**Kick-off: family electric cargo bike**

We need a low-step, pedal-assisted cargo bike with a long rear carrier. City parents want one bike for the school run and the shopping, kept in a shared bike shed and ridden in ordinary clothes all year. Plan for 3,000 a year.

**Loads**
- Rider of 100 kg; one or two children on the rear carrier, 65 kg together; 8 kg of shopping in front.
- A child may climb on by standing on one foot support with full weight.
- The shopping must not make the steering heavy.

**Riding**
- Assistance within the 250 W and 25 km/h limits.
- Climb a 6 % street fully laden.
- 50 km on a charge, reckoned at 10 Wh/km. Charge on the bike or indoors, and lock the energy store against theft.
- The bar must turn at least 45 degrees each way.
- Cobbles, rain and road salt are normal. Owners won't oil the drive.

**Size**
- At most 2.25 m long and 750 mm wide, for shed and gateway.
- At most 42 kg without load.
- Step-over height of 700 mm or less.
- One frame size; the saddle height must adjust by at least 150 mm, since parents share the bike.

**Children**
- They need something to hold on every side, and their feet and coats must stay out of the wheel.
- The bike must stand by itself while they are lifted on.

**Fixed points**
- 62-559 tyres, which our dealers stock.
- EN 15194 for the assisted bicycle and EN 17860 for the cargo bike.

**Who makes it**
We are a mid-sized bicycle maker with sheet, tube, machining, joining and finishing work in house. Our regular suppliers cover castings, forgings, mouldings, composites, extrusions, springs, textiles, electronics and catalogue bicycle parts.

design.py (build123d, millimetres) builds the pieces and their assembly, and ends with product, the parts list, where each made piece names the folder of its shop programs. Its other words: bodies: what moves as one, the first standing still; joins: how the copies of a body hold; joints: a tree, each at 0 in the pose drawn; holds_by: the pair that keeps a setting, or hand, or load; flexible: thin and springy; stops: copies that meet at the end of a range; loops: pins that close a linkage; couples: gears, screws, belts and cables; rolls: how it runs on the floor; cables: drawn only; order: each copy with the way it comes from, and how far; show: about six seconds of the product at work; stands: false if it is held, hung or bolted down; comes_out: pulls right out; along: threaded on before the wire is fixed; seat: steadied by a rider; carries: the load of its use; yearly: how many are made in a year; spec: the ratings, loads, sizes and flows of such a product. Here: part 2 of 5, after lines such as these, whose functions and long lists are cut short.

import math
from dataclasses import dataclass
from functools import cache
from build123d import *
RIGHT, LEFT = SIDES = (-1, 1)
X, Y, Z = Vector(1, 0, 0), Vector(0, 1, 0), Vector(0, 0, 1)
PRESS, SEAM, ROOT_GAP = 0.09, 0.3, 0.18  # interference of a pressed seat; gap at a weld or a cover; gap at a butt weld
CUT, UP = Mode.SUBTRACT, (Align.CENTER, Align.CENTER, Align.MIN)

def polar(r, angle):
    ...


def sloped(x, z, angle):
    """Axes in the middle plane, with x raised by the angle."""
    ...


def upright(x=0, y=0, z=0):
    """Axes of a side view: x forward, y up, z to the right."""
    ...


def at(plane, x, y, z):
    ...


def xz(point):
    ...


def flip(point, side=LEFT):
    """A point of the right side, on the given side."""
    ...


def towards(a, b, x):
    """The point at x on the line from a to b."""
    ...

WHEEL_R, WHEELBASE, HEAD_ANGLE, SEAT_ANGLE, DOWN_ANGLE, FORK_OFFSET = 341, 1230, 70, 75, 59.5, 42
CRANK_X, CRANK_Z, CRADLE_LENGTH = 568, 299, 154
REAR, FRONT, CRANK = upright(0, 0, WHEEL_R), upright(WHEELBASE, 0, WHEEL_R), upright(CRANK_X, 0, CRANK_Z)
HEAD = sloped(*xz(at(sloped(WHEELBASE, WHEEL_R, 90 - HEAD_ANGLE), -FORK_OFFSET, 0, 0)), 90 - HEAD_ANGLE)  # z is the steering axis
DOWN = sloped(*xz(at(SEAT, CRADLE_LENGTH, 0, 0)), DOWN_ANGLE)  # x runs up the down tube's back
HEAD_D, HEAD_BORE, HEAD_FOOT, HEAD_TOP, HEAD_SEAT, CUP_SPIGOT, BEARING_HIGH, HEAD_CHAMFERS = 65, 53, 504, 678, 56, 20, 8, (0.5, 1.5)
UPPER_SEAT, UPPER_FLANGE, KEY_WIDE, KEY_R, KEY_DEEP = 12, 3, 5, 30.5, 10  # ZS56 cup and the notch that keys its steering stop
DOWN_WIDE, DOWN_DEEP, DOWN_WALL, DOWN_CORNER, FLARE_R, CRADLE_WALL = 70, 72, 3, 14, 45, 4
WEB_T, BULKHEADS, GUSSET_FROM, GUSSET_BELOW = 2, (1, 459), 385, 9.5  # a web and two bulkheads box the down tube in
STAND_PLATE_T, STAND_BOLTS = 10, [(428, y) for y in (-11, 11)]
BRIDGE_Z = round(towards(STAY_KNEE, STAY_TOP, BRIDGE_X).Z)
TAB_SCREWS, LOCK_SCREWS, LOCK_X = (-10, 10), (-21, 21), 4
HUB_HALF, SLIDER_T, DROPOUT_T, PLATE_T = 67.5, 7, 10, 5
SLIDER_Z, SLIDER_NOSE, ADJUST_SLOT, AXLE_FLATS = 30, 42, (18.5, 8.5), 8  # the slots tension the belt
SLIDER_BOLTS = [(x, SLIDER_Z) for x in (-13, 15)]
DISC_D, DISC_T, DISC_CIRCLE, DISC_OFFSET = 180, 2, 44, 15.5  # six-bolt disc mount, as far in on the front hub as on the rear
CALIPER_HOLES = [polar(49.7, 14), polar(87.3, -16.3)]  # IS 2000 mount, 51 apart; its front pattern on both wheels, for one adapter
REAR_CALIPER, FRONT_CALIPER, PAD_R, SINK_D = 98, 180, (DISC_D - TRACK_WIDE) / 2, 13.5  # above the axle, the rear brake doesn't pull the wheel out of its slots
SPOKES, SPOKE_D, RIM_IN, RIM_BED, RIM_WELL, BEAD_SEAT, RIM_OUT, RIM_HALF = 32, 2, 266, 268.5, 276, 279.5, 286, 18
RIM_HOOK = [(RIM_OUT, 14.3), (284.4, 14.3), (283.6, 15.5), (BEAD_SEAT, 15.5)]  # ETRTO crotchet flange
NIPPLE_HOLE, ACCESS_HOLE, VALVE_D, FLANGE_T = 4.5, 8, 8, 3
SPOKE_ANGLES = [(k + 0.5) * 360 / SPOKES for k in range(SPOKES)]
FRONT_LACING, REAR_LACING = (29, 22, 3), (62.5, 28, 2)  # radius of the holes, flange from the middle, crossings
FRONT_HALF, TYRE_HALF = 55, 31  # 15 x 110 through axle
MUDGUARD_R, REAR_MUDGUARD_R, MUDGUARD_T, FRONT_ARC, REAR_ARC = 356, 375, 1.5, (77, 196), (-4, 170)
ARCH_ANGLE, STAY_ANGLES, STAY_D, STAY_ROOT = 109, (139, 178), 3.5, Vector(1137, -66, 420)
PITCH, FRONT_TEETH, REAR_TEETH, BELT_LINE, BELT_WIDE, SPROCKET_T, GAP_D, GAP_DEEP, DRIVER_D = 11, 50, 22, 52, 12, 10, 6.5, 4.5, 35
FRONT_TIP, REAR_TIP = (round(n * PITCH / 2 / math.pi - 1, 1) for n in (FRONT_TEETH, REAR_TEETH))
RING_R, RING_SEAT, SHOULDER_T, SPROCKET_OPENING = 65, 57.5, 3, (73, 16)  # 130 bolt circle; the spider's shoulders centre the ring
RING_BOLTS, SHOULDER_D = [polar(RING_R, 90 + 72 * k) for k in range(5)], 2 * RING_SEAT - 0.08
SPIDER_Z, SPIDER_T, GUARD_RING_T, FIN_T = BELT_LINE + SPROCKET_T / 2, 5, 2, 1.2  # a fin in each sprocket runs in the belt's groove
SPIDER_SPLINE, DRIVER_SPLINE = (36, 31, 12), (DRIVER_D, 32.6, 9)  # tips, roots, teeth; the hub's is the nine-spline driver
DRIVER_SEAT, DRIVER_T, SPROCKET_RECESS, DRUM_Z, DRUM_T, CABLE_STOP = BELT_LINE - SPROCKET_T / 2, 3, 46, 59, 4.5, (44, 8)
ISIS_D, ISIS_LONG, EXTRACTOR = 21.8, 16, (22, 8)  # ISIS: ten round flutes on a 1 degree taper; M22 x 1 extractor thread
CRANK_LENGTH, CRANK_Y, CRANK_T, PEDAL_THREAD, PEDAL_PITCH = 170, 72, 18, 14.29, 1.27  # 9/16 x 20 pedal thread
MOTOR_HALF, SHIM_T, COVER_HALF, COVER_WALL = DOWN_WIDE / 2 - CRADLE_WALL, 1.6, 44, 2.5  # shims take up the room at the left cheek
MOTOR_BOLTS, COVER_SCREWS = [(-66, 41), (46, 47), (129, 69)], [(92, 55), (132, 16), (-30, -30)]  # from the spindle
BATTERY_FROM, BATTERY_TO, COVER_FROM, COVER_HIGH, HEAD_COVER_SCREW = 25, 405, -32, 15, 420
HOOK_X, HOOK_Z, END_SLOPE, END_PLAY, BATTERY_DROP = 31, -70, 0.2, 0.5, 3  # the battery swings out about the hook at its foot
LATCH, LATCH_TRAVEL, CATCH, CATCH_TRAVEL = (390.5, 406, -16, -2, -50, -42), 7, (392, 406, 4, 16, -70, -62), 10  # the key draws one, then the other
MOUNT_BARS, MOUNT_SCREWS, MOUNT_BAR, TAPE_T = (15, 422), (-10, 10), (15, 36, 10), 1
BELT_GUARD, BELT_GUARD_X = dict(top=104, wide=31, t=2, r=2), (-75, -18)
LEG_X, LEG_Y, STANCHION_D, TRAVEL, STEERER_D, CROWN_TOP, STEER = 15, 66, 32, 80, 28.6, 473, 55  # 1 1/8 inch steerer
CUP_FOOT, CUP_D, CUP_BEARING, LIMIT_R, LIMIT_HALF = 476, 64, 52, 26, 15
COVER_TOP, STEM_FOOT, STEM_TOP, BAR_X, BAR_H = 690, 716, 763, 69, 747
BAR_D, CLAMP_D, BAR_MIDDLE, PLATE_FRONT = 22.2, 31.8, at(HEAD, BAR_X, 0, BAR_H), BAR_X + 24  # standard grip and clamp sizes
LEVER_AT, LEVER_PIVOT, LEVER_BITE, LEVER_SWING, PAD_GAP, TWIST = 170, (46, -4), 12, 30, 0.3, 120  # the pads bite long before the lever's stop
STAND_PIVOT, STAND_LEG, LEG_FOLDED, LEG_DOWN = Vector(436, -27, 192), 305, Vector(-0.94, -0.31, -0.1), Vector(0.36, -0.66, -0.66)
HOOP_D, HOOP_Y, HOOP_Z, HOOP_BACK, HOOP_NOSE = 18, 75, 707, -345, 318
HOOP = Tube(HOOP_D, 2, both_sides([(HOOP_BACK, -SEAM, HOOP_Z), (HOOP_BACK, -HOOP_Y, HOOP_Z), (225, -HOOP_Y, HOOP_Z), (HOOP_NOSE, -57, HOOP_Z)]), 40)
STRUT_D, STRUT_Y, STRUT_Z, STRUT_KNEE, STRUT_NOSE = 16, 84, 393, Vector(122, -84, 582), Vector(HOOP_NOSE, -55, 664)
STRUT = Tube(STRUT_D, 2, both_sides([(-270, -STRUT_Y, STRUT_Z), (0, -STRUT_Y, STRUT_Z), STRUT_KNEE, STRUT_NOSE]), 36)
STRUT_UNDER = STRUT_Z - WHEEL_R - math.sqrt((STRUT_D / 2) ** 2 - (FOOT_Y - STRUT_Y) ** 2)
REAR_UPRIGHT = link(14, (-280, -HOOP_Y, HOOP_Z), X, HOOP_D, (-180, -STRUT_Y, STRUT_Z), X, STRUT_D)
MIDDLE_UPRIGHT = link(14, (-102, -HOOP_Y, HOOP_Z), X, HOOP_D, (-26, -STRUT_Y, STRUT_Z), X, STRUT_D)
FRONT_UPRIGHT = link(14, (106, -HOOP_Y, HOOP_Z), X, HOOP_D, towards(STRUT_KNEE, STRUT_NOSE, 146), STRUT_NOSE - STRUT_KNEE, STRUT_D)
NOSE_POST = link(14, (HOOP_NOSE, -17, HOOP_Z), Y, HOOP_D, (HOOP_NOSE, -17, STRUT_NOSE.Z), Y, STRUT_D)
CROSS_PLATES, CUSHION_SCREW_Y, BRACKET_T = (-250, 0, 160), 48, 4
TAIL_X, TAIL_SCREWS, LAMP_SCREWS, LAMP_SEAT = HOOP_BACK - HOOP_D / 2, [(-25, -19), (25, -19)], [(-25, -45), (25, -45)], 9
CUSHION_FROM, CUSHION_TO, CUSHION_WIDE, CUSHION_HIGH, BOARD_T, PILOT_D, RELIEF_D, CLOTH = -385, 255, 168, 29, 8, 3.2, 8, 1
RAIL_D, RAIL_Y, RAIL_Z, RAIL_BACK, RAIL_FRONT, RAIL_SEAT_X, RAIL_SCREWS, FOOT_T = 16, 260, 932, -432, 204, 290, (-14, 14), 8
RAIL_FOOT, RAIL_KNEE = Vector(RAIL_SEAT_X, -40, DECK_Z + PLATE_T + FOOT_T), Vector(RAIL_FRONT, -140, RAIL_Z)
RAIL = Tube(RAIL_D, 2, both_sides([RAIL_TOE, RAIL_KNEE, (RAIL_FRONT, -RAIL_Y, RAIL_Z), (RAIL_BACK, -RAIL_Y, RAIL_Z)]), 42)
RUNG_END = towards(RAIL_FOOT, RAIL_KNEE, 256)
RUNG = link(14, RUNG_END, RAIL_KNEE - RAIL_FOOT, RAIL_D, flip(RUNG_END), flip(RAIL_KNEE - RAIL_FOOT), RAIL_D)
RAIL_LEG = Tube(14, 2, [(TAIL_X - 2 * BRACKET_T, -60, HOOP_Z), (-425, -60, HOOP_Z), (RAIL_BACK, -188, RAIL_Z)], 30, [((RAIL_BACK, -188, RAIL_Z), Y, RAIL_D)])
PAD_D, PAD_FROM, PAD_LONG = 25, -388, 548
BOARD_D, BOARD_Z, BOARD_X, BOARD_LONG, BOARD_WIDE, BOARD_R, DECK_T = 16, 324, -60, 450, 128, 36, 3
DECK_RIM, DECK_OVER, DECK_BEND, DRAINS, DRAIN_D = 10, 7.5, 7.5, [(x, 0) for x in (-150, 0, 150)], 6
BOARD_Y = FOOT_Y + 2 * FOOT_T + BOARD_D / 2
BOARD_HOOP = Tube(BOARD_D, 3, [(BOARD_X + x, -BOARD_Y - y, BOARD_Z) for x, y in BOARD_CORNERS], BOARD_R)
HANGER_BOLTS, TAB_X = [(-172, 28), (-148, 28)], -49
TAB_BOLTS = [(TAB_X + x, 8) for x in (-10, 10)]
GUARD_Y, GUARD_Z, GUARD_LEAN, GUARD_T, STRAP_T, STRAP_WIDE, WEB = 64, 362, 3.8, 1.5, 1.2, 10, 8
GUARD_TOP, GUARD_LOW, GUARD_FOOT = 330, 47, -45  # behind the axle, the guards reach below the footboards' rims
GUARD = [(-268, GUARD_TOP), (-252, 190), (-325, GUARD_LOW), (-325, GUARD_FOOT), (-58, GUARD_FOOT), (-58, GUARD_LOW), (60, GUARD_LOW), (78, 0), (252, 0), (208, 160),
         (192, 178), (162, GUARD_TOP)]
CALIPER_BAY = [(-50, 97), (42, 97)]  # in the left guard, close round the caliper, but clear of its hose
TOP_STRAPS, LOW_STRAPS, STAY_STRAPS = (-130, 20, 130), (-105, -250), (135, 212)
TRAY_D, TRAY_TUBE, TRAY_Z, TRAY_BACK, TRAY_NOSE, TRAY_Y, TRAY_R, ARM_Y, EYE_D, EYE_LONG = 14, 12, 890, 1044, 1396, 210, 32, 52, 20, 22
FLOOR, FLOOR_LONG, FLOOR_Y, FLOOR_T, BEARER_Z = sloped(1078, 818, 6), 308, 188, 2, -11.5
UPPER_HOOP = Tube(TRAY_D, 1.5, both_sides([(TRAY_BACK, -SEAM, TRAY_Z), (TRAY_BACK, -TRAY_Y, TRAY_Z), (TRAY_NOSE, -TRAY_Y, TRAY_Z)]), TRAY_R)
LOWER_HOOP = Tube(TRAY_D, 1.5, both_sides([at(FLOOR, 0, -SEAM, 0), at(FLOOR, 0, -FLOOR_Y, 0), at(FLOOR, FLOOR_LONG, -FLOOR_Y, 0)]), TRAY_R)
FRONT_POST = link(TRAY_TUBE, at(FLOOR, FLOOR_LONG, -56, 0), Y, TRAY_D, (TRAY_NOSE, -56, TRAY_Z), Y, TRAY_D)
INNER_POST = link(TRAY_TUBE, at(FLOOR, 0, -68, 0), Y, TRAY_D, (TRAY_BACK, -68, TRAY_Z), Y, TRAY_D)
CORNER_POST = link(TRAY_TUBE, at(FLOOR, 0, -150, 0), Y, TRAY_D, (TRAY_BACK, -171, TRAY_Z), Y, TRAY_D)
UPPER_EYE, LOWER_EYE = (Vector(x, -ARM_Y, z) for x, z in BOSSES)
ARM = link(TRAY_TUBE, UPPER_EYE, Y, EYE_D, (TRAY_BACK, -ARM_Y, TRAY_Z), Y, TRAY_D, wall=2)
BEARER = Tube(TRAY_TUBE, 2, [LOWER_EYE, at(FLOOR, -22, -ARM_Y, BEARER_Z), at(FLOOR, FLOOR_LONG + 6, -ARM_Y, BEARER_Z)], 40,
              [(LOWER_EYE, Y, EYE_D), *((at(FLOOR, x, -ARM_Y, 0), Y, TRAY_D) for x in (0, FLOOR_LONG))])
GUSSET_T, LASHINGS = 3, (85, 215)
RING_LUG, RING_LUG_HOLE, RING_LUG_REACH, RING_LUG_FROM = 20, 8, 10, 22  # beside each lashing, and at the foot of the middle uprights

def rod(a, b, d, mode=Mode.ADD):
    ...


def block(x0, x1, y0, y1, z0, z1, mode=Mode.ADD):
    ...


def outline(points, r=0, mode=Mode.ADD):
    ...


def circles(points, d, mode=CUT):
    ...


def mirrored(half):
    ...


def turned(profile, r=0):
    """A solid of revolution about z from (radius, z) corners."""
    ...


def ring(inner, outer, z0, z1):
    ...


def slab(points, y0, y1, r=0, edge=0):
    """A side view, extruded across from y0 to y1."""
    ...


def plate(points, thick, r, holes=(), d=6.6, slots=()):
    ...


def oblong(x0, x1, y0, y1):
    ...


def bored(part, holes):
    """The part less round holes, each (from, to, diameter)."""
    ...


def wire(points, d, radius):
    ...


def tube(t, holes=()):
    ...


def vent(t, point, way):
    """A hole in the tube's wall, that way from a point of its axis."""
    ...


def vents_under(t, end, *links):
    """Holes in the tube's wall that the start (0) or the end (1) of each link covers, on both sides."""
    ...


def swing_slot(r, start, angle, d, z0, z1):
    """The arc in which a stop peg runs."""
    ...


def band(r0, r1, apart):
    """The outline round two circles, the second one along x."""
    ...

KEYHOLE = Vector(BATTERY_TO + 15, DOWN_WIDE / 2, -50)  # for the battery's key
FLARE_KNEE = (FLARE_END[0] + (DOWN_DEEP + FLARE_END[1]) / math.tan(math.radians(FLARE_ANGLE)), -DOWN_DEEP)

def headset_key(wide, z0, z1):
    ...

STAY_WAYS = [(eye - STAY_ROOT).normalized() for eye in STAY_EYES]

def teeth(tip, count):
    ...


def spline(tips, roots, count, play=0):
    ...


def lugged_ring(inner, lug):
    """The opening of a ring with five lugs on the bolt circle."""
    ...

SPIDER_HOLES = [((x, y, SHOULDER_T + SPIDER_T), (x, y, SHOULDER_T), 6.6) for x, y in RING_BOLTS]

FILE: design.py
def rear_sprocket(stock=0):
    """Its web leaves 0.1 of play under the circlip."""
    with BuildPart() as p:
        with BuildSketch():
            teeth(REAR_TIP, REAR_TEETH)
            outline(spline(DRIVER_SPLINE[0] + 0.3, DRIVER_SPLINE[1] + 0.3, DRIVER_SPLINE[2], 0.007), mode=CUT)
        extrude(amount=SPROCKET_T / 2, both=True)
        add(ring(2 * (REAR_TIP - GAP_DEEP - 1), 2 * REAR_TIP, -FIN_T / 2, FIN_T / 2))
        rod((0, 0, DRIVER_T - 0.1 + stock - SPROCKET_T / 2), (0, 0, SPROCKET_T), SPROCKET_RECESS - 2 * stock, CUT)
    return p.part


def make_rear_sprocket():
    return rear_sprocket()


def spider_blank(bore):
    with BuildPart() as p:
        with BuildSketch():
            Circle(32)
            with PolarLocations(0, 5, 90):
                add(band(19, 8.5, RING_R))
            fillet([v for v in vertices() if math.hypot(v.X, v.Y) < 40], 10)
            add(bore, mode=CUT)
        extrude(amount=SHOULDER_T + SPIDER_T)
    return p.part

def make_spider():
    blank = spider_blank(Polygon(*spline(*SPIDER_SPLINE), align=None))
    with BuildPart() as p:
        add(blank)
        add(ring(SHOULDER_D, 2 * FRONT_TIP, 0, SHOULDER_T), mode=CUT)
    return bored(p.part, SPIDER_HOLES)


def make_guard_ring():
    with BuildPart() as p:
        with BuildSketch():
            Circle(94)
            add(lugged_ring(84, 14), mode=CUT)
            circles(RING_BOLTS, 6.6)
        extrude(amount=GUARD_RING_T)
    return p.part


BELT_GUARD_LEGS = ([(-75, 100), (-75, 31), (-57, 31), (-40, 78), (-18, 92), (-18, 100)], [(-75, 100), (-97, 66), (-92, 64), (-68, 88), (-18, 96), (-18, 100)])


def make_belt_guard():
    top, wide, t, r = BELT_GUARD.values()
    with BuildPart() as p:
        block(*BELT_GUARD_X, top - r - t, top, 0, wide)
        with BuildSketch(Plane.YZ):
            with Locations((top - 10, wide / 2)):
                RectangleRounded(20, wide, r + t)
                RectangleRounded(20 - 2 * t, wide - 2 * t, r, mode=CUT)
        extrude(amount=-100, mode=Mode.INTERSECT)
        for leg, z in zip(BELT_GUARD_LEGS, (0, wide - t)):
            with BuildSketch(Plane.XY.offset(z)):
                outline(leg)
                circles(MOTOR_BOLTS[:1], 8.5)
            extrude(amount=t)
    return p.part


# ---- Covers
MOTOR_COVER = [(-82, 12), (-62, -42), (8, -72), (80, -72), (136, -45), (158, 0), (182, 98), (62, 69)]


def motor_cover_body(inset=0):
    with BuildPart() as p:
        with BuildSketch():
            outline(MOTOR_COVER, 16)
            offset(amount=-inset)
        extrude(amount=COVER_HALF - inset, taper=3)
        fillet(p.faces().sort_by(Axis.Z)[-1].edges(), 7 - inset)
    return p.part


def make_motor_cover_right():
    with BuildPart() as p:
        add(motor_cover_body())
        add(motor_cover_body(COVER_WALL), mode=CUT)
        with BuildSketch():  # the rim stops at the frame
            outline([(-110, 0), (60, 0), (120, 76), (200, 29), (200, 130), (-110, 130)])
        extrude(amount=DOWN_WIDE / 2 + 0.3, taper=2, mode=CUT)
        with BuildSketch():  # cooling slots
            with Locations(*[(139 + 4.4 * k, -35 + 9 * k) for k in range(4)]):
                Rectangle(16, 5, rotation=-26)
        extrude(amount=20, taper=2, mode=CUT)
        with BuildSketch(Plane.XY.offset(COVER_HALF - COVER_WALL)):
            circles(COVER_SCREWS, 9, Mode.ADD)
        extrude(amount=MOTOR_HALF + COVER_WALL - COVER_HALF, taper=1)
        with BuildSketch(Plane.XY.offset(COVER_HALF)):
            circles(COVER_SCREWS, 4.9, Mode.ADD)
            Circle(23)
        extrude(amount=MOTOR_HALF - COVER_HALF, taper=1, mode=CUT)
    return p.part


def make_motor_cover_left():
    return mirror(make_motor_cover_right(), Plane.XY)


def cover_section(inset):
    half, high = DOWN_WIDE / 2 - inset, COVER_HIGH - inset
    outline([(-half, 0), (0.8 - half, -high), (half - 0.8, -high), (half, 0)])
    fillet(vertices().group_by(Axis.Y)[0], 12 - inset)


COVER_SPANS = {"foot": (COVER_FROM, HOOK_X, 0.4), "battery": (HOOK_X + 0.5, BATTERY_TO - 1, 0.2)}  # from, to, slope of the lower end


def cover_body(which, inset=0):
    x0, x1, slope = COVER_SPANS[which]
    with BuildPart() as p:
        with BuildSketch(Plane.YZ.offset(x0 + inset)):
            cover_section(inset)
        extrude(amount=x1 - x0 - inset)
        split(bisect_by=Plane((x0 + inset * 1.1, 0, 0), z_dir=(1, 0, slope)))
    return p.part


def cover(which):
    with BuildPart() as p:
        add(cover_body(which))
        add(cover_body(which, COVER_WALL), mode=CUT)
    return p.part


def make_battery_cover():  # bonded to the battery, and comes out with it
    return cover("battery")


def make_foot_cover():
    return bored(cover("foot"), [((MOUNT_BARS[0], 0, 0), (MOUNT_BARS[0], 0, -COVER_HIGH), 4.5)])


HEAD_COVER_PATH = [(BATTERY_TO, 0, 0), (FLARE_KNEE[0], 0, 0), DOWN.to_local_coords(at(HEAD, -CUP_D / 2 - 1, 0, HEAD_FOOT + 3)) + Z * DOWN_DEEP]


def head_cover_body(inset=0):
    with BuildPart() as p:
        with BuildLine() as path:
            FilletPolyline(*HEAD_COVER_PATH, radius=FLARE_R)
        with BuildSketch(Plane.YZ.offset(BATTERY_TO)):
            cover_section(inset)
        sweep(path=path.line)
    return p.part


def make_head_cover():
    with BuildPart() as p:
        add(head_cover_body())
        add(head_cover_body(COVER_WALL), mode=CUT)
    return bored(p.part, [((HEAD_COVER_SCREW, 0, 0), (HEAD_COVER_SCREW, 0, -COVER_HIGH), 4.5)])


# ---- Rear carrier
HOOP_VENTS = vents_under(HOOP, 0, MIDDLE_UPRIGHT)
STRUT_VENTS = vents_under(STRUT, 1, REAR_UPRIGHT, MIDDLE_UPRIGHT, FRONT_UPRIGHT, NOSE_POST)  # its ends are plugged after coating


def make_carrier_hoop():
    return tube(HOOP, HOOP_VENTS)


def make_carrier_strut():
    return tube(STRUT, STRUT_VENTS)


def make_rear_upright():
    return tube(REAR_UPRIGHT)


def make_middle_upright():
    return tube(MIDDLE_UPRIGHT)


def make_front_upright_right():
    return tube(FRONT_UPRIGHT)


def make_front_upright_left():
    return tube(FRONT_UPRIGHT.other_hand())


def make_nose_post():
    return tube(NOSE_POST)


CROSS_TAPS = [((0, 0, 0), (0, 0, PLATE_T), 5)]


def cross_plate_blank():
    return plate(oblong(-12, 12, -HOOP_Y - 2, HOOP_Y + 2), PLATE_T, 3, [(0, s * CUSHION_SCREW_Y) for s in SIDES], 4.5)


def make_cross_plate():
    return bored(cross_plate_blank(), CROSS_TAPS)


def make_rail_seat():
    return plate(oblong(-15, 15, -62, 62), PLATE_T, 6, [(0, y) for y in RAIL_SCREWS])


FOOT_TAPS, LUG_TAPS = ([((x, z, FOOT_T), (x, z, 0), 6) for x, z in holes] for holes in (TAB_BOLTS, HANGER_BOLTS))


def carrier_foot_blank():
    return plate([(-68, STRUT_UNDER), (-68, -7), (-30, -7), (-24, 15), (30, 15), (30, STRUT_UNDER)], FOOT_T, 4, slots=SLIDER_BOLTS)


def board_lug_blank():
    return plate(oblong(-186, -134, 2 * HANGER_BOLTS[0][1] - STRUT_UNDER, STRUT_UNDER), FOOT_T, 4)


def make_carrier_foot():
    return bored(carrier_foot_blank(), FOOT_TAPS)


def make_board_lug():
    return bored(board_lug_blank(), LUG_TAPS)


def make_carrier_tab():
    return plate(oblong(-19, 19, -10, STRUT_NOSE.Z - STRUT_D / 2 - BRIDGE_Z), BRACKET_T, 3, [(y, 0) for y in TAB_SCREWS])


def make_tail_plate():
    blank = plate([(-41, 8), (-41, -36), (-34, -56), (34, -56), (41, -36), (41, 8)], BRACKET_T, 4, TAIL_SCREWS)
    return bored(blank, [((x, y, 0), (x, y, BRACKET_T), 5.5) for x, y in LAMP_SCREWS])

def pad(grow):
    """The cushion's foam, grown by its cover."""
    high = CUSHION_HIGH - CLOTH + grow
    with BuildPart() as p:
        with BuildSketch():
            with Locations(((CUSHION_FROM + CUSHION_TO) / 2, 0)):
                RectangleRounded(CUSHION_TO - CUSHION_FROM + 2 * grow, CUSHION_WIDE + 2 * grow, 24 + grow)
        extrude(amount=high + 20, taper=2)
        with BuildSketch(upright()):
            outline([(CUSHION_FROM - 9, high), (130, high), (200, high + 10), (CUSHION_TO + 9, high + 10), (CUSHION_TO + 9, 70), (CUSHION_FROM - 9, 70)])
            fillet(vertices().filter_by(lambda v: 100 < v.X < 220), 150)
        extrude(amount=CUSHION_WIDE, both=True, mode=CUT)
        top = [f for f in p.faces() if f.normal_at().Z > 0.9]
        fillet([e for f in top for e in f.edges() if sum(e in g.edges() for g in top) == 1], 9 + grow)
    return p.part


def make_cushion_foam():
    return split(pad(0), Plane.XY.offset(BOARD_T))


def make_cushion_cover():
    with BuildPart() as p:
        add(pad(CLOTH))
        add(pad(0), mode=CUT)
    return p.part


CUSHION_SCREWS = [(x, s * CUSHION_SCREW_Y) for x in CROSS_PLATES[::2] for s in SIDES]
RELIEFS = [(x, 0) for x in CROSS_PLATES[:2]]  # room for the tips of the mudguard's screws


def make_cushion_board():
    board = plate(oblong(CUSHION_FROM + 0.3, CUSHION_TO - 0.3, 0.3 - CUSHION_WIDE / 2, CUSHION_WIDE / 2 - 0.3), BOARD_T, 23.7, CUSHION_SCREWS, PILOT_D)
    return bored(board, [((x, y, 0), (x, y, BOARD_T), RELIEF_D) for x, y in RELIEFS])


def guard_plane(side):
    """Axes of a spoke guard: its middle plane leans in at the top."""
    c, s = polar(1, GUARD_LEAN)
    return Plane((0, side * GUARD_Y, GUARD_Z), x_dir=X, z_dir=(0, -c, -side * s))


GUARD_SLOTS = [*((x, GUARD_TOP - WEB - 2.5) for x in TOP_STRAPS), *((x, GUARD_LOW + WEB + 2.5) for x in LOW_STRAPS), *((x, WEB + 2.5) for x in STAY_STRAPS)]


def spoke_guard(corners):
    with BuildPart() as p:
        with BuildSketch():
            outline(corners, 8)
            with Locations(*GUARD_SLOTS):
                RectangleRounded(STRAP_WIDE + 5, 5, 1, mode=CUT)
            with Locations(*[(x, GUARD_LOW - 4) for x in LOW_STRAPS]):  # below the low straps' webs
                RectangleRounded(STRAP_WIDE + 5, 8, 1, mode=CUT)
        extrude(amount=GUARD_T / 2, both=True)
    return p.part


def make_spoke_guard():
    return spoke_guard(GUARD)


def make_brake_side_guard():
    return spoke_guard([*GUARD[:5], *CALIPER_BAY, *GUARD[7:]])


# ---- Rail and footboards
RUNG_VENTS, LEG_VENTS = [vent(RUNG, (RUNG_END + flip(RUNG_END)) / 2, -Z)], [(s * RAIL_LEG.points[0][1], 0) for s in SIDES]
BOARD_VENT_AT = Vector(BOARD_X - BOARD_LONG / 2, -BOARD_Y - BOARD_WIDE / 2, BOARD_Z)
BOARD_VENTS = [vent(BOARD_HOOP, BOARD_VENT_AT, Z * s) for s in SIDES]  # the deck covers the upper one


def make_rail():
    return tube(RAIL)


def make_rail_rung():
    return tube(RUNG, RUNG_VENTS)


def make_rail_leg_right():
    return tube(RAIL_LEG)


def make_rail_leg_left():
    return tube(RAIL_LEG.other_hand())


def rail_foot_blank(side):
    return plate(oblong(-15, 15, *sorted((side * 4, side * 56))), FOOT_T, 6, [(0, side * RAIL_SCREWS[1])])


def rail_socket(side):  # takes the rail's square-cut end
    top, way = Vector(0, RAIL_FOOT.Y, FOOT_T), (RAIL_FOOT - RAIL_KNEE).normalized()
    return [(flip(top - way * 6, side), flip(top + way * 2 * FOOT_T, side), RAIL_D + 0.25)]


def make_rail_foot_right():
    return bored(rail_foot_blank(RIGHT), rail_socket(RIGHT))


def make_rail_foot_left():
    return bored(rail_foot_blank(LEFT), rail_socket(LEFT))


def make_rail_plate():
    return plate([(-72, 11), (-72, -11), (-38, -29), (38, -29), (72, -11), (72, 11)], BRACKET_T, 5, TAIL_SCREWS + LEG_VENTS)


def make_rail_pad():  # slit along its underside to go on; the slit isn't drawn
    return ring(RAIL_D, PAD_D, 0, PAD_LONG)


def make_board_hoop():
    return tube(BOARD_HOOP, BOARD_VENTS)


def deck_body(inset=0, high=DECK_RIM):
    over = DECK_OVER - inset
    with BuildPart() as p:
        with BuildSketch(Plane.XY.offset(inset)):
            RectangleRounded(BOARD_LONG + 2 * over, BOARD_WIDE + 2 * over, BOARD_R + over)
        extrude(amount=high - inset)
        fillet(edges().group_by(Axis.Z)[0], DECK_BEND - inset)
    return p.part


def make_board_deck():
    with BuildPart() as p:
        add(deck_body())
        add(deck_body(DECK_T), mode=CUT)
    return bored(p.part, [((x, y, 0), (x, y, DECK_T), DRAIN_D) for x, y in DRAINS])


def make_board_hanger():
    return plate([(-186, BOARD_Z - WHEEL_R - 6), (-108, BOARD_Z - WHEEL_R - 6), (-168, 88), (-212, 88)], FOOT_T, 4, HANGER_BOLTS)


def make_board_tab():
    """Runs on as a rib under the board's front half."""
    top, hoop = TAB_BOLTS[0][1] + 11, BOARD_Z - WHEEL_R
    return plate([(TAB_X - 22, top), (TAB_X - 22, hoop - 28), (0, hoop - 28), (125, hoop - 7), (125, hoop + 3), (TAB_X + 30, hoop + 3), (TAB_X + 22, top)], FOOT_T, 4, TAB_BOLTS)


# ---- Front carrier
UPPER_VENTS = vents_under(UPPER_HOOP, 1, FRONT_POST, ARM)
LOWER_VENTS = [*vents_under(LOWER_HOOP, 0, FRONT_POST, INNER_POST, CORNER_POST), vent(LOWER_HOOP, at(FLOOR, 0, -ARM_Y / 2, 0), -Z)]  # the last drains them all


def make_upper_hoop():
    return tube(UPPER_HOOP, UPPER_VENTS)


def make_lower_hoop():
    return tube(LOWER_HOOP, LOWER_VENTS)


def make_front_post():
    return tube(FRONT_POST)


def make_inner_post():
    return tube(INNER_POST)


def make_corner_post():
    return tube(CORNER_POST)


def make_tray_arm():
    return tube(ARM)


def make_tray_bearer():
    return tube(BEARER)


EYE_SEAT = 13
EYE = [(4.5, 0), (EYE_D / 2, 0), (EYE_D / 2, EYE_LONG - 0.5), (EYE_D / 2 - 0.5, EYE_LONG), (7, EYE_LONG), (7, EYE_SEAT), (4.5, EYE_SEAT)]


def make_tray_eye():
    return turned(EYE)


def make_tray_gusset():
    def edge(t, way, xs):
        a, b = (Vector(q) for q in t.points[:2])
        return [xz(towards(a, b, x) + (b - a).normalized().cross(Y) * way * TRAY_TUBE / 2 - LOWER_EYE) for x in xs]
    return plate([*edge(BEARER, 1, (1018, 1050)), *edge(ARM, -1, (1030, 998))], GUSSET_T, 2)


def make_ring_lug():
    with BuildPart() as p:
        with BuildSketch():
            outline(oblong(0, RING_LUG_REACH, -RING_LUG / 2, RING_LUG / 2))
            with Locations((RING_LUG_REACH, 0)):
                Circle(RING_LUG / 2)
                Circle(RING_LUG_HOLE / 2, mode=CUT)
        extrude(amount=GUSSET_T / 2, both=True)
    return p.part


def make_tray_floor():
    return plate(oblong(TRAY_D / 2, FLOOR_LONG - TRAY_D / 2, 12 - FLOOR_Y, FLOOR_Y - 12), FLOOR_T, TRAY_R - TRAY_D / 2)


# ---- Bought parts
def in_head(point):
    return HEAD.to_local_coords(Vector(point))


FRONT_DISC, REAR_DISC = DISC_OFFSET - FRONT_HALF, DISC_OFFSET - HUB_HALF
FRONT_CALIPER_PLACE = FRONT.location * Rot(0, 0, FRONT_CALIPER) * Pos(0, 0, FRONT_DISC)
FRONT_CALIPER_HOLES = [in_head((FRONT_CALIPER_PLACE * Pos(r, y, -DISC_OFFSET)).position) for r, y in CALIPER_HOLES]
ARCH_SCREW = [in_head(at(FRONT, *polar(MUDGUARD_R + r, ARCH_ANGLE), 0)) for r in (0, 14)]
SPINDLE_END, LOCKRING_D, CRANK_BOLT, SLIDER_BOLT, NO_TURN_T = CRANK_Y + ISIS_LONG - 1, 28, 18, 25, 3
BATTERY_FACE, BATTERY_BACK = COVER_WALL - DOWN_DEEP - COVER_HIGH, -DOWN_WALL - MOUNT_BAR[2]
STEM_SCREWS, PINCH_SCREWS = [(BAR_X + 11, y, BAR_H + z) for y in (-14, 14) for z in (-21, 21)], [(-22, -9, z) for z in (722, 757)]
TAPS = {  # the tapped holes of bought units: from, to, diameter
    "Drive unit": [((x, y, s * MOTOR_HALF), (x, y, s * (MOTOR_HALF - 20)), d) for s in SIDES for holes, d in ((MOTOR_BOLTS, 8), (COVER_SCREWS, 4)) for x, y in holes],
    "Spindle": [((0, 0, s * SPINDLE_END), (0, 0, s * (SPINDLE_END - 22)), 12) for s in SIDES],
    **{unit: [((x, 0, BATTERY_FACE), (x, 0, BATTERY_FACE + 12), 4)] for unit, x in (("Battery lock", HEAD_COVER_SCREW), ("Battery socket", MOUNT_BARS[0]))},
    **{hub: [((*polar(DISC_CIRCLE / 2, 60 * k), z), (*polar(DISC_CIRCLE / 2, 60 * k), z + 10), 5) for k in range(6)]
       for hub, z in (("Front hub", FRONT_DISC), ("Gear hub", REAR_DISC))},
    "Caliper": [((r, y, -DISC_OFFSET), (r, y, -4), 6) for r, y in CALIPER_HOLES],
    "Fork crown": [((0, 0, STEM_TOP - 3), (0, 0, STEM_TOP - 33), 6)],
    "Fork lowers": [(*ARCH_SCREW, 5), *((in_head(flip(STAY_ROOT + Y * 5, s)), in_head(flip(STAY_ROOT + Y * 14, s)), 5) for s in SIDES)],
    "Stem": [*(((BAR_X, y, z), (BAR_X - 14, y, z), 6) for _, y, z in STEM_SCREWS), *(((x, 0, z), (x, -y, z), 5) for x, y, z in PINCH_SCREWS)],
    "Stem plate": [((PLATE_FRONT, 0, BAR_H), (PLATE_FRONT - 7, 0, BAR_H), 4)],
    "Stand head": [((x - STAND_PIVOT.X, y, 0), (x - STAND_PIVOT.X, y, -22), 8) for x, y in STAND_BOLTS],
}
SCREW_HEADS = {"ISO4762": {5: (8.5, 5), 6: (10, 6), 8: (13, 8)}, "ISO7380": {4: (7.6, 2.2), 5: (9.5, 2.75), 6: (10.5, 3.3), 8: (14, 4.4)}, "TAPPING": {4.2: (8, 3.1)},
               "FLANGED": {8: (21, 6), 12: (20, 5)}}


@cache
def make_screw(kind, d, long):
    across, high = SCREW_HEADS[kind][d]
    rim = [(across * r, high * z) for r, z in ([(0.5, 0.9), (0.45, 1)] if kind in ("ISO4762", "FLANGED") else [(0.5, 0.15), (0.42, 0.55), (0.25, 1)])]
    with BuildPart() as p:
        add(turned([(0, -long), (d / 2, -long), (d / 2, 0), (across / 2, 0), *rim, (0, high)]))
        with BuildSketch(Plane.XY.offset(high)):
            RegularPolygon(across * 0.22, 6)
        extrude(amount=-high * 0.55, mode=CUT)
    return p.part


def make_security_screw(d, long):  # the pin in its socket keeps a hex key out
    high = SCREW_HEADS["ISO4762"][d][1]
    with BuildPart() as p:
        add(make_screw("ISO4762", d, long))
        rod((0, 0, 0.4 * high), (0, 0, 0.9 * high), 0.3 * d)
    return p.part


def make_sunk_screw(d, long):
    across = 2.24 * d
    with BuildPart() as p:
        add(turned([(0, -long), (d / 2, -long), (d / 2, (d - across) / 2), (across / 2, 0), (0, 0)]))
        with BuildSketch():
            RegularPolygon(0.38 * d, 6)
        extrude(amount=-0.4 * d, mode=CUT)
    return p.part


def make_nut(d, flats, high):
    with BuildPart() as p:
        with BuildSketch():
            RegularPolygon(flats / 2, 6, major_radius=False)
            Circle(d / 2, mode=CUT)
        extrude(amount=high)
    return p.part


def make_lock_nut(d):
    flats, high, top = {5: (8, 4.7, 6.2), 6: (10, 5.2, 7), 8: (13, 6.8, 9.2)}[d]
    with BuildPart() as p:
        add(make_nut(d, flats, high))
        add(turned([(d / 2, high), (0.47 * flats, high), (0.4 * flats, top), (d / 2, top)]))
    return p.part


def make_tyre():
    middle = WHEEL_R - TYRE_HALF
    with BuildPart() as p:
        with BuildSketch(Plane.XZ):
            circles([(middle, 0)], 2 * TYRE_HALF, Mode.ADD)
            outline(oblong(0, RIM_OUT, -TYRE_HALF, TYRE_HALF), mode=CUT)
            outline(mirrored([(RIM_OUT + 1, RIM_HOOK[0][1]), *RIM_HOOK[1:]]))
            with Locations((middle, 0)):
                with PolarLocations(TYRE_HALF, 4, -42, 112):
                    Rectangle(3, 2, mode=CUT)
        revolve()
        with BuildPart(mode=Mode.PRIVATE) as sipe:
            with BuildSketch(Plane.XZ):
                outline([(middle + r, z) for r, z in mirrored([(34, 30), (14, 30), (25.5, 16), (29.8, 4)])])
            extrude(amount=1, both=True)
        with PolarLocations(0, 72, 2.5):
            add(sipe.part, mode=CUT)
    return p.part


def make_valve():
    return turned([(0, 0), (3.8, 0), (3.8, 12), (3.2, 12), (3.2, 16), (3.8, 16), (3.8, 40), (6, 40), (6, 40 + BEAD_SEAT - RIM_WELL), (0, 40 + BEAD_SEAT - RIM_WELL)])


def spoke_hole(lacing, outer):
    radius, _, crossings = lacing
    return polar(radius, (-1 if outer else 1) * crossings * 720 / SPOKES)


def make_spoke(lacing, outer):
    """From the right flange to the rim's hole on the x axis."""
    way, (x, y) = 1 if outer else -1, spoke_hole(lacing, outer)
    head, elbow = lacing[1] - way * FLANGE_T / 2, lacing[1] + way * (FLANGE_T / 2 + 2.4)
    with BuildPart() as p:
        add(wire([(x, y, head), (x, y, elbow), (RIM_IN - 13, 0, 0), (RIM_BED + 1.5, 0, 0)], SPOKE_D, 1.6))
        rod((x, y, head), (x, y, head - way * 1.2), 4)
    return p.part


def laced(outer):
    return [Rot(turn, 0, 0) * Rot(0, 0, a) for turn in (0, 180) for a in SPOKE_ANGLES[0 if outer else 2::4]]


def make_nipple():
    return turned([(1, -12), (2, -12), (2, 0), (3.5, 0), (3.5, 1.5), (2.5, 3), (1, 3)])


def hub_shell(profile, lacing, taps):
    with BuildPart() as p:
        add(turned(profile))
        for side in SIDES:
            add(ring(2 * lacing[0] - 20, 2 * lacing[0] + 10, side * lacing[1] - FLANGE_T / 2, side * lacing[1] + FLANGE_T / 2))
        with Locations(*[place * Pos(*spoke_hole(lacing, outer), lacing[1]) for outer in (True, False) for place in laced(outer)]):
            Cylinder(1.2, FLANGE_T, mode=CUT)
    return bored(p.part, taps)


def make_front_hub():
    return hub_shell([(10.05, FRONT_DISC - 2), (16.8, FRONT_DISC - 2), (16.8, FRONT_DISC), (27, FRONT_DISC), (27, -28), (21, -28), (21, -18), (16, -10), (16, 10),
                      (21, 18), (21, 40), (17, 44), (10.05, 44)], FRONT_LACING, TAPS["Front hub"])


def make_front_hub_axle():
    return turned([(7.55, -FRONT_HALF), (13, -FRONT_HALF), (13, FRONT_DISC - 2.1), (10, FRONT_DISC - 2.1), (10, 44.1), (13, 44.1), (13, FRONT_HALF), (7.55, FRONT_HALF)])


def make_through_axle():
    return turned([(0, -72), (7.5, -72), (7.5, 72), (10, 72), (10, 79), (8, 81), (4, 81), (4, 76), (0, 76)])


def make_gear_hub():
    groove = DRIVER_SEAT + DRIVER_T
    profile = [(6.05, REAR_DISC - 2), (16.8, REAR_DISC - 2), (16.8, REAR_DISC), (27, REAR_DISC), (27, -41), (50, -38), (57, -33), (57, 33), (50, 41), (23, 43),
               (23, DRIVER_SEAT), (6.05, DRIVER_SEAT)]
    with BuildPart() as p:
        add(hub_shell(profile, REAR_LACING, TAPS["Gear hub"]))
        with BuildSketch(Plane.XY.offset(DRIVER_SEAT)):
            outline(spline(*DRIVER_SPLINE))
            Circle(6.05, mode=CUT)
        extrude(amount=DRIVER_T + 4)
        add(ring(DRIVER_SPLINE[1], 40, groove, groove + 1.6), mode=CUT)
    return p.part

def make_gear_hub_axle():
    driver = DRIVER_SEAT + DRIVER_T + 4.1
    with BuildPart() as p:
        add(turned([(0, -90), (5, -90), (5, -HUB_HALF), (12, -HUB_HALF), (12, REAR_DISC - 2.1), (6, REAR_DISC - 2.1), (6, driver), (15, driver), (15, DRUM_Z - 0.1),
                    (5, DRUM_Z - 0.1), (5, 90), (0, 90)]))
        for s in SIDES:
            for shoulder in (-HUB_HALF, DRUM_Z - 0.1):
                block(s * AXLE_FLATS / 2, s * 6, -6, 6, shoulder, math.copysign(90, shoulder), CUT)
    return p.part


def axle_hole():
    with BuildSketch() as s:
        Circle(5.05)
        Rectangle(AXLE_FLATS + 0.1, 12, mode=Mode.INTERSECT)
    return s.sketch

def make_shift_interface():  # keyed on the axle's flats; its arm stops both cables' sleeves
    plate_z, (x, y), hole = DRUM_Z + DRUM_T + 0.1, CABLE_STOP, axle_hole()
    with BuildPart() as p:
        add(turned([(0, DRUM_Z - 0.1), (12, DRUM_Z - 0.1), (12, plate_z), (27, plate_z), (27, HUB_HALF - 1), (12, HUB_HALF - 1), (12, HUB_HALF), (0, HUB_HALF)]))
        block(20, x, y - 8, y + 8, plate_z, HUB_HALF - 1)
        block(x - 8, x, y - 8, y + 8, DRUM_Z, plate_z)
        rod((18, 0, DRUM_Z + 1), (18, 0, plate_z), 4)
        extrude(hole, HUB_HALF, mode=CUT)
    return p.part


def make_shift_drum():
    with BuildPart() as p:
        add(ring(24.1, 50, DRUM_Z, DRUM_Z + DRUM_T))
        add(swing_slot(18, -TWIST / 2, TWIST, 4, DRUM_Z, DRUM_Z + DRUM_T), mode=CUT)
    return p.part


def make_no_turn_washer():  # its tab lies in the slider's slot and takes the hub's reaction
    with BuildPart() as p:
        add(ring(0, 22, 0, NO_TURN_T))
        extrude(axle_hole(), NO_TURN_T, mode=CUT)
        block(-AXLE_FLATS / 2, AXLE_FLATS / 2, -10, -5.5, -6, 0)
    return p.part


def make_speed_sensor():
    return plate(oblong(-6, 16, -6, 6), 8, 3, [(0, 0)], 4.5)


def make_wheel_magnet():
    with BuildPart() as p:
        add(plate(oblong(-4.8, 17, -5, 5), 1, 4, [(0, 0)], 5.3))
        rod((12, 0, 0), (12, 0, 3), 8)
    return p.part


def make_circlip():
    with BuildPart() as p:
        add(ring(DRIVER_SPLINE[1], 42, 0, 1.5))
        block(0, 25, -2, 2, 0, 1.5, CUT)
    return p.part


BELT_SPAN = math.hypot(CRANK_X, CRANK_Z - WHEEL_R)


def make_belt():  # 140 teeth; teeth drawn on the free runs only
    lean = math.degrees(math.asin((FRONT_TIP - REAR_TIP) / BELT_SPAN))
    with BuildPart() as p:
        with BuildSketch():
            add(band(REAR_TIP + 2.2, FRONT_TIP + 2.2, BELT_SPAN))
            add(band(REAR_TIP, FRONT_TIP, BELT_SPAN), mode=CUT)
            for side in SIDES:
                with Locations(Rot(0, 0, side * lean)):
                    with Locations(*[(x, side * (REAR_TIP + 0.5)) for x in range(3 * PITCH, round(BELT_SPAN) - 3 * PITCH, PITCH)]):
                        Trapezoid(7, 4, 65, rotation=90 + 90 * side, align=(Align.CENTER, Align.MIN))
        extrude(amount=BELT_WIDE / 2, both=True)
        extrude(band(REAR_TIP, FRONT_TIP, BELT_SPAN), FIN_T / 2 + 0.3, both=True, mode=CUT)
    return p.part


def make_drive_unit():
    with BuildPart() as p:
        with BuildSketch():
            outline([(-77, 54), (-73, 12), (-54, -35), (10, -62), (77, -62), (128, -37), (147, 4), (147, 40), (138, 86), (30, 72)], 12)
        extrude(amount=MOTOR_HALF, both=True)
        with BuildSketch(Plane.XY.offset(-MOTOR_HALF)):  # its left face stands clear of the cradle
            Rectangle(400, 400)
            circles(COVER_SCREWS, 12)
            Circle(16, mode=CUT)
        extrude(amount=SHIM_T, mode=CUT)
        Cylinder(11.05, 2 * MOTOR_HALF, mode=CUT)
    return bored(p.part, TAPS["Drive unit"])


def isis_taper():
    with BuildPart() as p:
        with BuildSketch():
            Circle(ISIS_D / 2)
            with PolarLocations(ISIS_D / 2, 10):
                Circle(2.2, mode=CUT)
        extrude(amount=ISIS_LONG)
        add(Cone(ISIS_D / 2, ISIS_D / 2 - ISIS_LONG * math.tan(math.radians(1)), ISIS_LONG, align=UP, mode=Mode.PRIVATE), mode=Mode.INTERSECT)
    return p.part


def make_spindle():
    seat, lock = SPIDER_Z - SHOULDER_T, SPIDER_Z + SPIDER_T
    with BuildPart() as p:
        add(turned([(0, -CRANK_Y), (13, -CRANK_Y), (13, -MOTOR_HALF - 0.1), (11, -MOTOR_HALF - 0.1), (11, MOTOR_HALF + 0.1), (21, MOTOR_HALF + 0.1), (21, seat),
                    (LOCKRING_D / 2, seat), (LOCKRING_D / 2, lock + 8), (13, lock + 8), (13, CRANK_Y), (0, CRANK_Y)]))
        with BuildSketch(Plane.XY.offset(seat)):
            outline(spline(*SPIDER_SPLINE))
            offset(amount=-0.02, kind=Kind.INTERSECTION)
        extrude(amount=lock - seat - 0.3)
        with Locations(*[Rot(0, turn, 0) * Pos(0, 0, CRANK_Y) for turn in (0, 180)]):
            add(isis_taper())
        block(-30, 30, -30, 30, -SPINDLE_END, SPINDLE_END, Mode.INTERSECT)
    return bored(p.part, TAPS["Spindle"])


def crank_arm():
    """Its bolt draws it tight on the taper."""
    floor = ISIS_LONG - CRANK_T / 2
    with BuildPart() as p:
        with BuildSketch():
            add(band(16, 12, CRANK_LENGTH))
        extrude(amount=CRANK_T / 2 - 1.5, both=True, taper=5)
        fillet([e for f in p.faces().filter_by(Axis.Z) for e in f.edges()], 3)
        with BuildSketch():
            Circle(20)
            circles([(CRANK_LENGTH, 0)], 29, Mode.ADD)
        extrude(amount=CRANK_T / 2, both=True, taper=5)
        add(turned([(0, 0), (19, 0), (17, floor + EXTRACTOR[1]), (0, floor + EXTRACTOR[1])]))
        add(Pos(0, 0, -CRANK_T / 2) * isis_taper(), mode=CUT)
    return bored(p.part, [((0, 0, floor), (0, 0, CRANK_T), EXTRACTOR[0]), ((CRANK_LENGTH, 0, -CRANK_T), (CRANK_LENGTH, 0, CRANK_T), PEDAL_THREAD)])


def make_crank_right():
    return crank_arm()


def make_crank_left():  # its pedal thread is left-handed
    return crank_arm()


def make_pedal_axle():
    with BuildPart() as p:
        add(turned([(0, -13), (PEDAL_THREAD / 2, -13), (PEDAL_THREAD / 2, 0), (5, 0), (5, 108.2), (7.5, 108.2), (7.5, 112), (0, 112)]))
        add(make_nut(8, 15, 12))
    return p.part


def make_pedal():
    with BuildPart() as p:
        with BuildSketch(Plane.XZ):
            outline([(-22, 12.1), (22, 12.1), (45, 28), (45, 100), (30, 108), (-30, 108), (-45, 100), (-45, 28)], 5)
            with Locations(*[(s * 24, z) for s in SIDES for z in (46, 82)]):
                RectangleRounded(26, 28, 4, mode=CUT)
        extrude(amount=10, both=True)
        for s in SIDES:
            block(s * 43, s * 45, -5, 5, 36, 92, CUT)
    return bored(p.part, [((0, 0, 0), (0, 0, 110), 10.1)])


def make_reflector(long, wide):
    return plate(oblong(-long / 2, long / 2, -wide / 2, wide / 2), 3, 2)


def battery_section(x0, x1):
    with BuildPart() as p:
        block(x0, x1, -31, 31, BATTERY_FACE, BATTERY_BACK)
        fillet(p.edges().filter_by(Axis.X).group_by(Axis.Z)[0], 11)
    return p.part


BATTERY_END = Plane((BATTERY_TO, 0, BATTERY_FACE), z_dir=(1, 0, END_SLOPE))  # slanted, so that it swings clear of the lock


def bolt_room(x0, x1, y0, y1, z0, z1, play):
    with BuildPart() as p:
        block(x0 - play, x1, y0 - play, y1 + play, z0 - play, z1)
    return p.part


def make_battery():
    with BuildPart() as p:
        add(battery_section(BATTERY_FROM, BATTERY_TO))
        split(bisect_by=BATTERY_END, keep=Keep.BOTTOM)
        block(BATTERY_FROM, BATTERY_TO, -31, 31, BATTERY_FACE, BATTERY_FACE + TAPE_T, CUT)
        add(slab([(BATTERY_FROM, HOOK_Z), (HOOK_X + 3.5, HOOK_Z), (HOOK_X + 7, BATTERY_FACE), (BATTERY_FROM, BATTERY_FACE)], -31, 31), mode=CUT)  # its toe lies behind the hook
        add(slab([(BATTERY_FROM, BATTERY_BACK), (BATTERY_FROM, BATTERY_BACK - 1.5), (BATTERY_FROM + 20, BATTERY_BACK)], -31, 31), mode=CUT)  # its heel swings clear
        block(BATTERY_FROM, HOOK_X, -12.5, 12.5, -51.5, -29.5, CUT)  # contacts
        add(bolt_room(*LATCH, 1), mode=CUT)
        with BuildSketch(upright(y=CATCH[3] + 1)):  # unlocked, it drops on to the safety catch
            ledge = [xz(at(sloped(HOOK_X, HOOK_Z, BATTERY_DROP), x - HOOK_X, 0, CATCH[5] - HOOK_Z)) for x in (CATCH[1], CATCH[0] - 1)]
            outline([(CATCH[0] - 1, BATTERY_FACE), (CATCH[1], BATTERY_FACE), *ledge])
        extrude(amount=CATCH[3] - CATCH[2] + 2, mode=CUT)
    return p.part


def make_cover_tape():
    return plate(oblong(BATTERY_FROM + 15, BATTERY_TO - 15, -19, 19), TAPE_T, 0)


def battery_mount(x0, x1, x, slot):
    with BuildPart() as p:
        add(battery_section(x0, x1))
        for d, z in ((5.5, BATTERY_BACK), (9, BATTERY_BACK - 8)):
            with BuildSketch(Plane.XY.offset(z)):
                with Locations(*[(x, y) for y in MOUNT_SCREWS]):
                    SlotOverall(d + slot, d) if slot else Circle(d / 2)
            extrude(amount=BATTERY_FACE, mode=CUT)
    return p.part


def make_battery_socket():
    with BuildPart() as p:
        add(battery_mount(BULKHEADS[0] + DOWN_WALL + 2, HOOK_X, MOUNT_BARS[0], 0))
        block(BATTERY_FROM, HOOK_X, -31, 31, HOOK_Z, 0, CUT)  # leaves the hook
        block(BATTERY_FROM, HOOK_X - 1, -12, 12, -50, -30)  # contacts
    return bored(p.part, TAPS["Battery socket"])


def make_battery_lock():
    """Its slots set the battery's end play."""
    with BuildPart() as p:
        add(battery_mount(BATTERY_TO - 20, BATTERY_TO + 28, MOUNT_BARS[1], 2))
        split(bisect_by=BATTERY_END.offset(END_PLAY))
        for (x0, x1, y0, y1, z0, z1), travel in ((LATCH, LATCH_TRAVEL), (CATCH, CATCH_TRAVEL)):
            block(x0, x1 + travel, y0 - 0.1, y1 + 0.1, z0 - 0.1, z1 + 0.1, CUT)
            block(x1 - 2, x1 + travel, y0 + 3, y1 - 3, z1, z1 + 2.1, CUT)
        block(KEYHOLE.X - 4, KEYHOLE.X + 4, 20, 31, KEYHOLE.Z - 1.2, KEYHOLE.Z + 1.2, CUT)  # the keyway
    return bored(p.part, TAPS["Battery lock"])


def make_lock_bolt(x0, x1, y0, y1, z0, z1):  # sprung, with a lead-in and a lug that keeps it in the lock; its spring isn't drawn
    with BuildPart() as p:
        add(slab([(x0, z1), (x0, z1 - 2), (x0 + 7, z0), (x1, z0), (x1, z1)], y0, y1))
        block(x1 - 2, x1, y0 + 3.1, y1 - 3.1, z1, z1 + 2)
    return p.part


def make_headset_ring(inner, outer, inside):
    """One ring of an angular contact bearing that takes its load from above."""
    low, high = (inner + outer) / 4 - 1.5, (inner + outer) / 4 + 1.5
    if inside:
        return turned([(inner / 2, 0), (low, 0), (low, 2.5), (high, 5.5), (high, BEARING_HIGH), (inner / 2, BEARING_HIGH)])
    return turned([(low + 0.1, 0), (outer / 2, 0), (outer / 2, BEARING_HIGH - 0.5), (high + 0.1, BEARING_HIGH - 0.5), (high + 0.1, 5.5), (low + 0.1, 2.5)])


def limit_sector(r, half, z0, z1):
    """A sector about -x."""
    with BuildPart() as p:
        with BuildSketch(Plane.XZ.rotated((0, 0, 180 - half))):
            outline(oblong(20, r, z0, z1))
        revolve(revolution_arc=2 * half)
    return p.part


def make_upper_cup():  # keyed to the head tube; the ends of its recess limit the steering
    top = UPPER_SEAT + UPPER_FLANGE
    with BuildPart() as p:
        add(make_headset_ring(STEERER_D, HEAD_SEAT, False))
        add(turned([(22.75, 6), (HEAD_SEAT / 2, 6), (HEAD_SEAT / 2, UPPER_SEAT), (31, UPPER_SEAT), (31, top), (22.75, top)]))
        add(headset_key(KEY_WIDE - 0.1, UPPER_SEAT - KEY_DEEP + 0.5, UPPER_SEAT) - ring(0, HEAD_BORE, 0, top))
        add(limit_sector(LIMIT_R, STEER + LIMIT_HALF, BEARING_HIGH - 0.5, top), mode=CUT)
    return p.part


def make_stop_ring():  # clamped on the steerer once the bearings are set; its pinch screw isn't drawn
    with BuildPart() as p:
        add(ring(STEERER_D, 45.3, BEARING_HIGH, UPPER_SEAT + UPPER_FLANGE + 1))
        add(limit_sector(LIMIT_R - 0.4, LIMIT_HALF, BEARING_HIGH, UPPER_SEAT + UPPER_FLANGE))
    return p.part


def make_fork_crown():
    top = STEM_TOP - 3
    with BuildPart() as p:
        add(turned([(0, 447), (24, 447), (28, 455), (28, CROWN_TOP), (22, CROWN_TOP), (22, CUP_FOOT), (20, CUP_FOOT), (20, 490), (19, 492), (STEERER_D / 2, 580),
                    (STEERER_D / 2, top), (0, top)]))
        for s in SIDES:
            with BuildSketch(upright(2, s * 8, 459), upright(LEG_X - 1, s * 58, 435)):
                RectangleRounded(36, 25, 10)
            loft()
            with Locations((LEG_X, s * LEG_Y)):
                add(turned([(0, 415), (STANCHION_D / 2, 415), (STANCHION_D / 2, 407), (20, 407), (22, 425), (21, 448), (13, 450), (13, 456), (0, 456)]))
    return bored(p.part, TAPS["Fork crown"])


def make_stanchion():
    return turned([(0, 150), (17.3, 150), (17.3, 160), (STANCHION_D / 2, 160), (STANCHION_D / 2, 415), (0, 415)])


def make_fork_lowers():
    root, tab = in_head(STAY_ROOT), [xz(q) for q in FRONT_CALIPER_HOLES]
    with BuildPart() as p:
        with BuildSketch(Plane.YZ.offset(37)):  # the arch
            outline([(-80, 290), (-46, 290), (-42, 348), (-22, 359), (22, 359), (42, 348), (46, 290), (80, 290), (66, 345), (38, 380), (-38, 380), (-66, 345)], 12)
        extrude(amount=15)
        fillet(p.faces().sort_by(Axis.X)[-1].edges(), 4)
        rod(*ARCH_SCREW, 12)
        for s in SIDES:
            add(slab([(20, 262), (46, 292), (46, 318), (20, 318)], s * (LEG_Y - 13), s * (LEG_Y + 9)))
            add(slab([(5, 16), (38, -17), (60, -8), (56, 14), (28, 62), (5, 62)], s * FRONT_HALF, s * 72, 8))
            add(slab([(10, 95), (root.X - 9, root.Z - 9), (root.X - 9, root.Z + 9), (10, 112)], s * (LEG_Y - 13), s * (LEG_Y - 5), 3))
            block(LEG_X, LEG_X + 20.5, s * LEG_Y - 6, s * LEG_Y + 6, 150, 240)
            with Locations((LEG_X, s * LEG_Y)):
                add(turned([(0, -8), (7, -8), (7, 12), (16, 12), (19, 18), (19.5, 96), (21, 96), (21, 110), (19.5, 110), (20, 280), (23, 298), (23, 318), (19, 323), (0, 323)]))
        add(slab([(10, -5), (tab[0][0] - 7, tab[0][1] - 9), (tab[1][0] - 11, tab[1][1] + 6), (10, 75)], FRONT_HALF, FRONT_HALF + SLIDER_T, 4))
        for s in SIDES:
            rod((LEG_X, s * LEG_Y, 150 - TRAVEL), (LEG_X, s * LEG_Y, 160), 35, CUT)
            rod((LEG_X, s * LEG_Y, 160), (LEG_X, s * LEG_Y, 323), STANCHION_D + 0.1, CUT)
    return bored(p.part, [((FORK_OFFSET, -73, 0), (FORK_OFFSET, 0, 0), 15.1), ((FORK_OFFSET, 0, 0), (FORK_OFFSET, 73, 0), 15), *TAPS["Fork lowers"],
                          *((q, q + Y * SLIDER_T, 6.6) for q in FRONT_CALIPER_HOLES)])


def make_stay_holder(side):
    ways = [flip(w, side) for w in STAY_WAYS]
    with BuildPart() as p:
        rod((0, -5, 0), (0, 5, 0), 16)
        for w in ways:
            rod(w * 6, w * 62, 7.5)
    return bored(p.part, [((0, -6, 0), (0, 6, 0), 5.5), *((w * 26, w * 63, STAY_D - PRESS) for w in ways)])
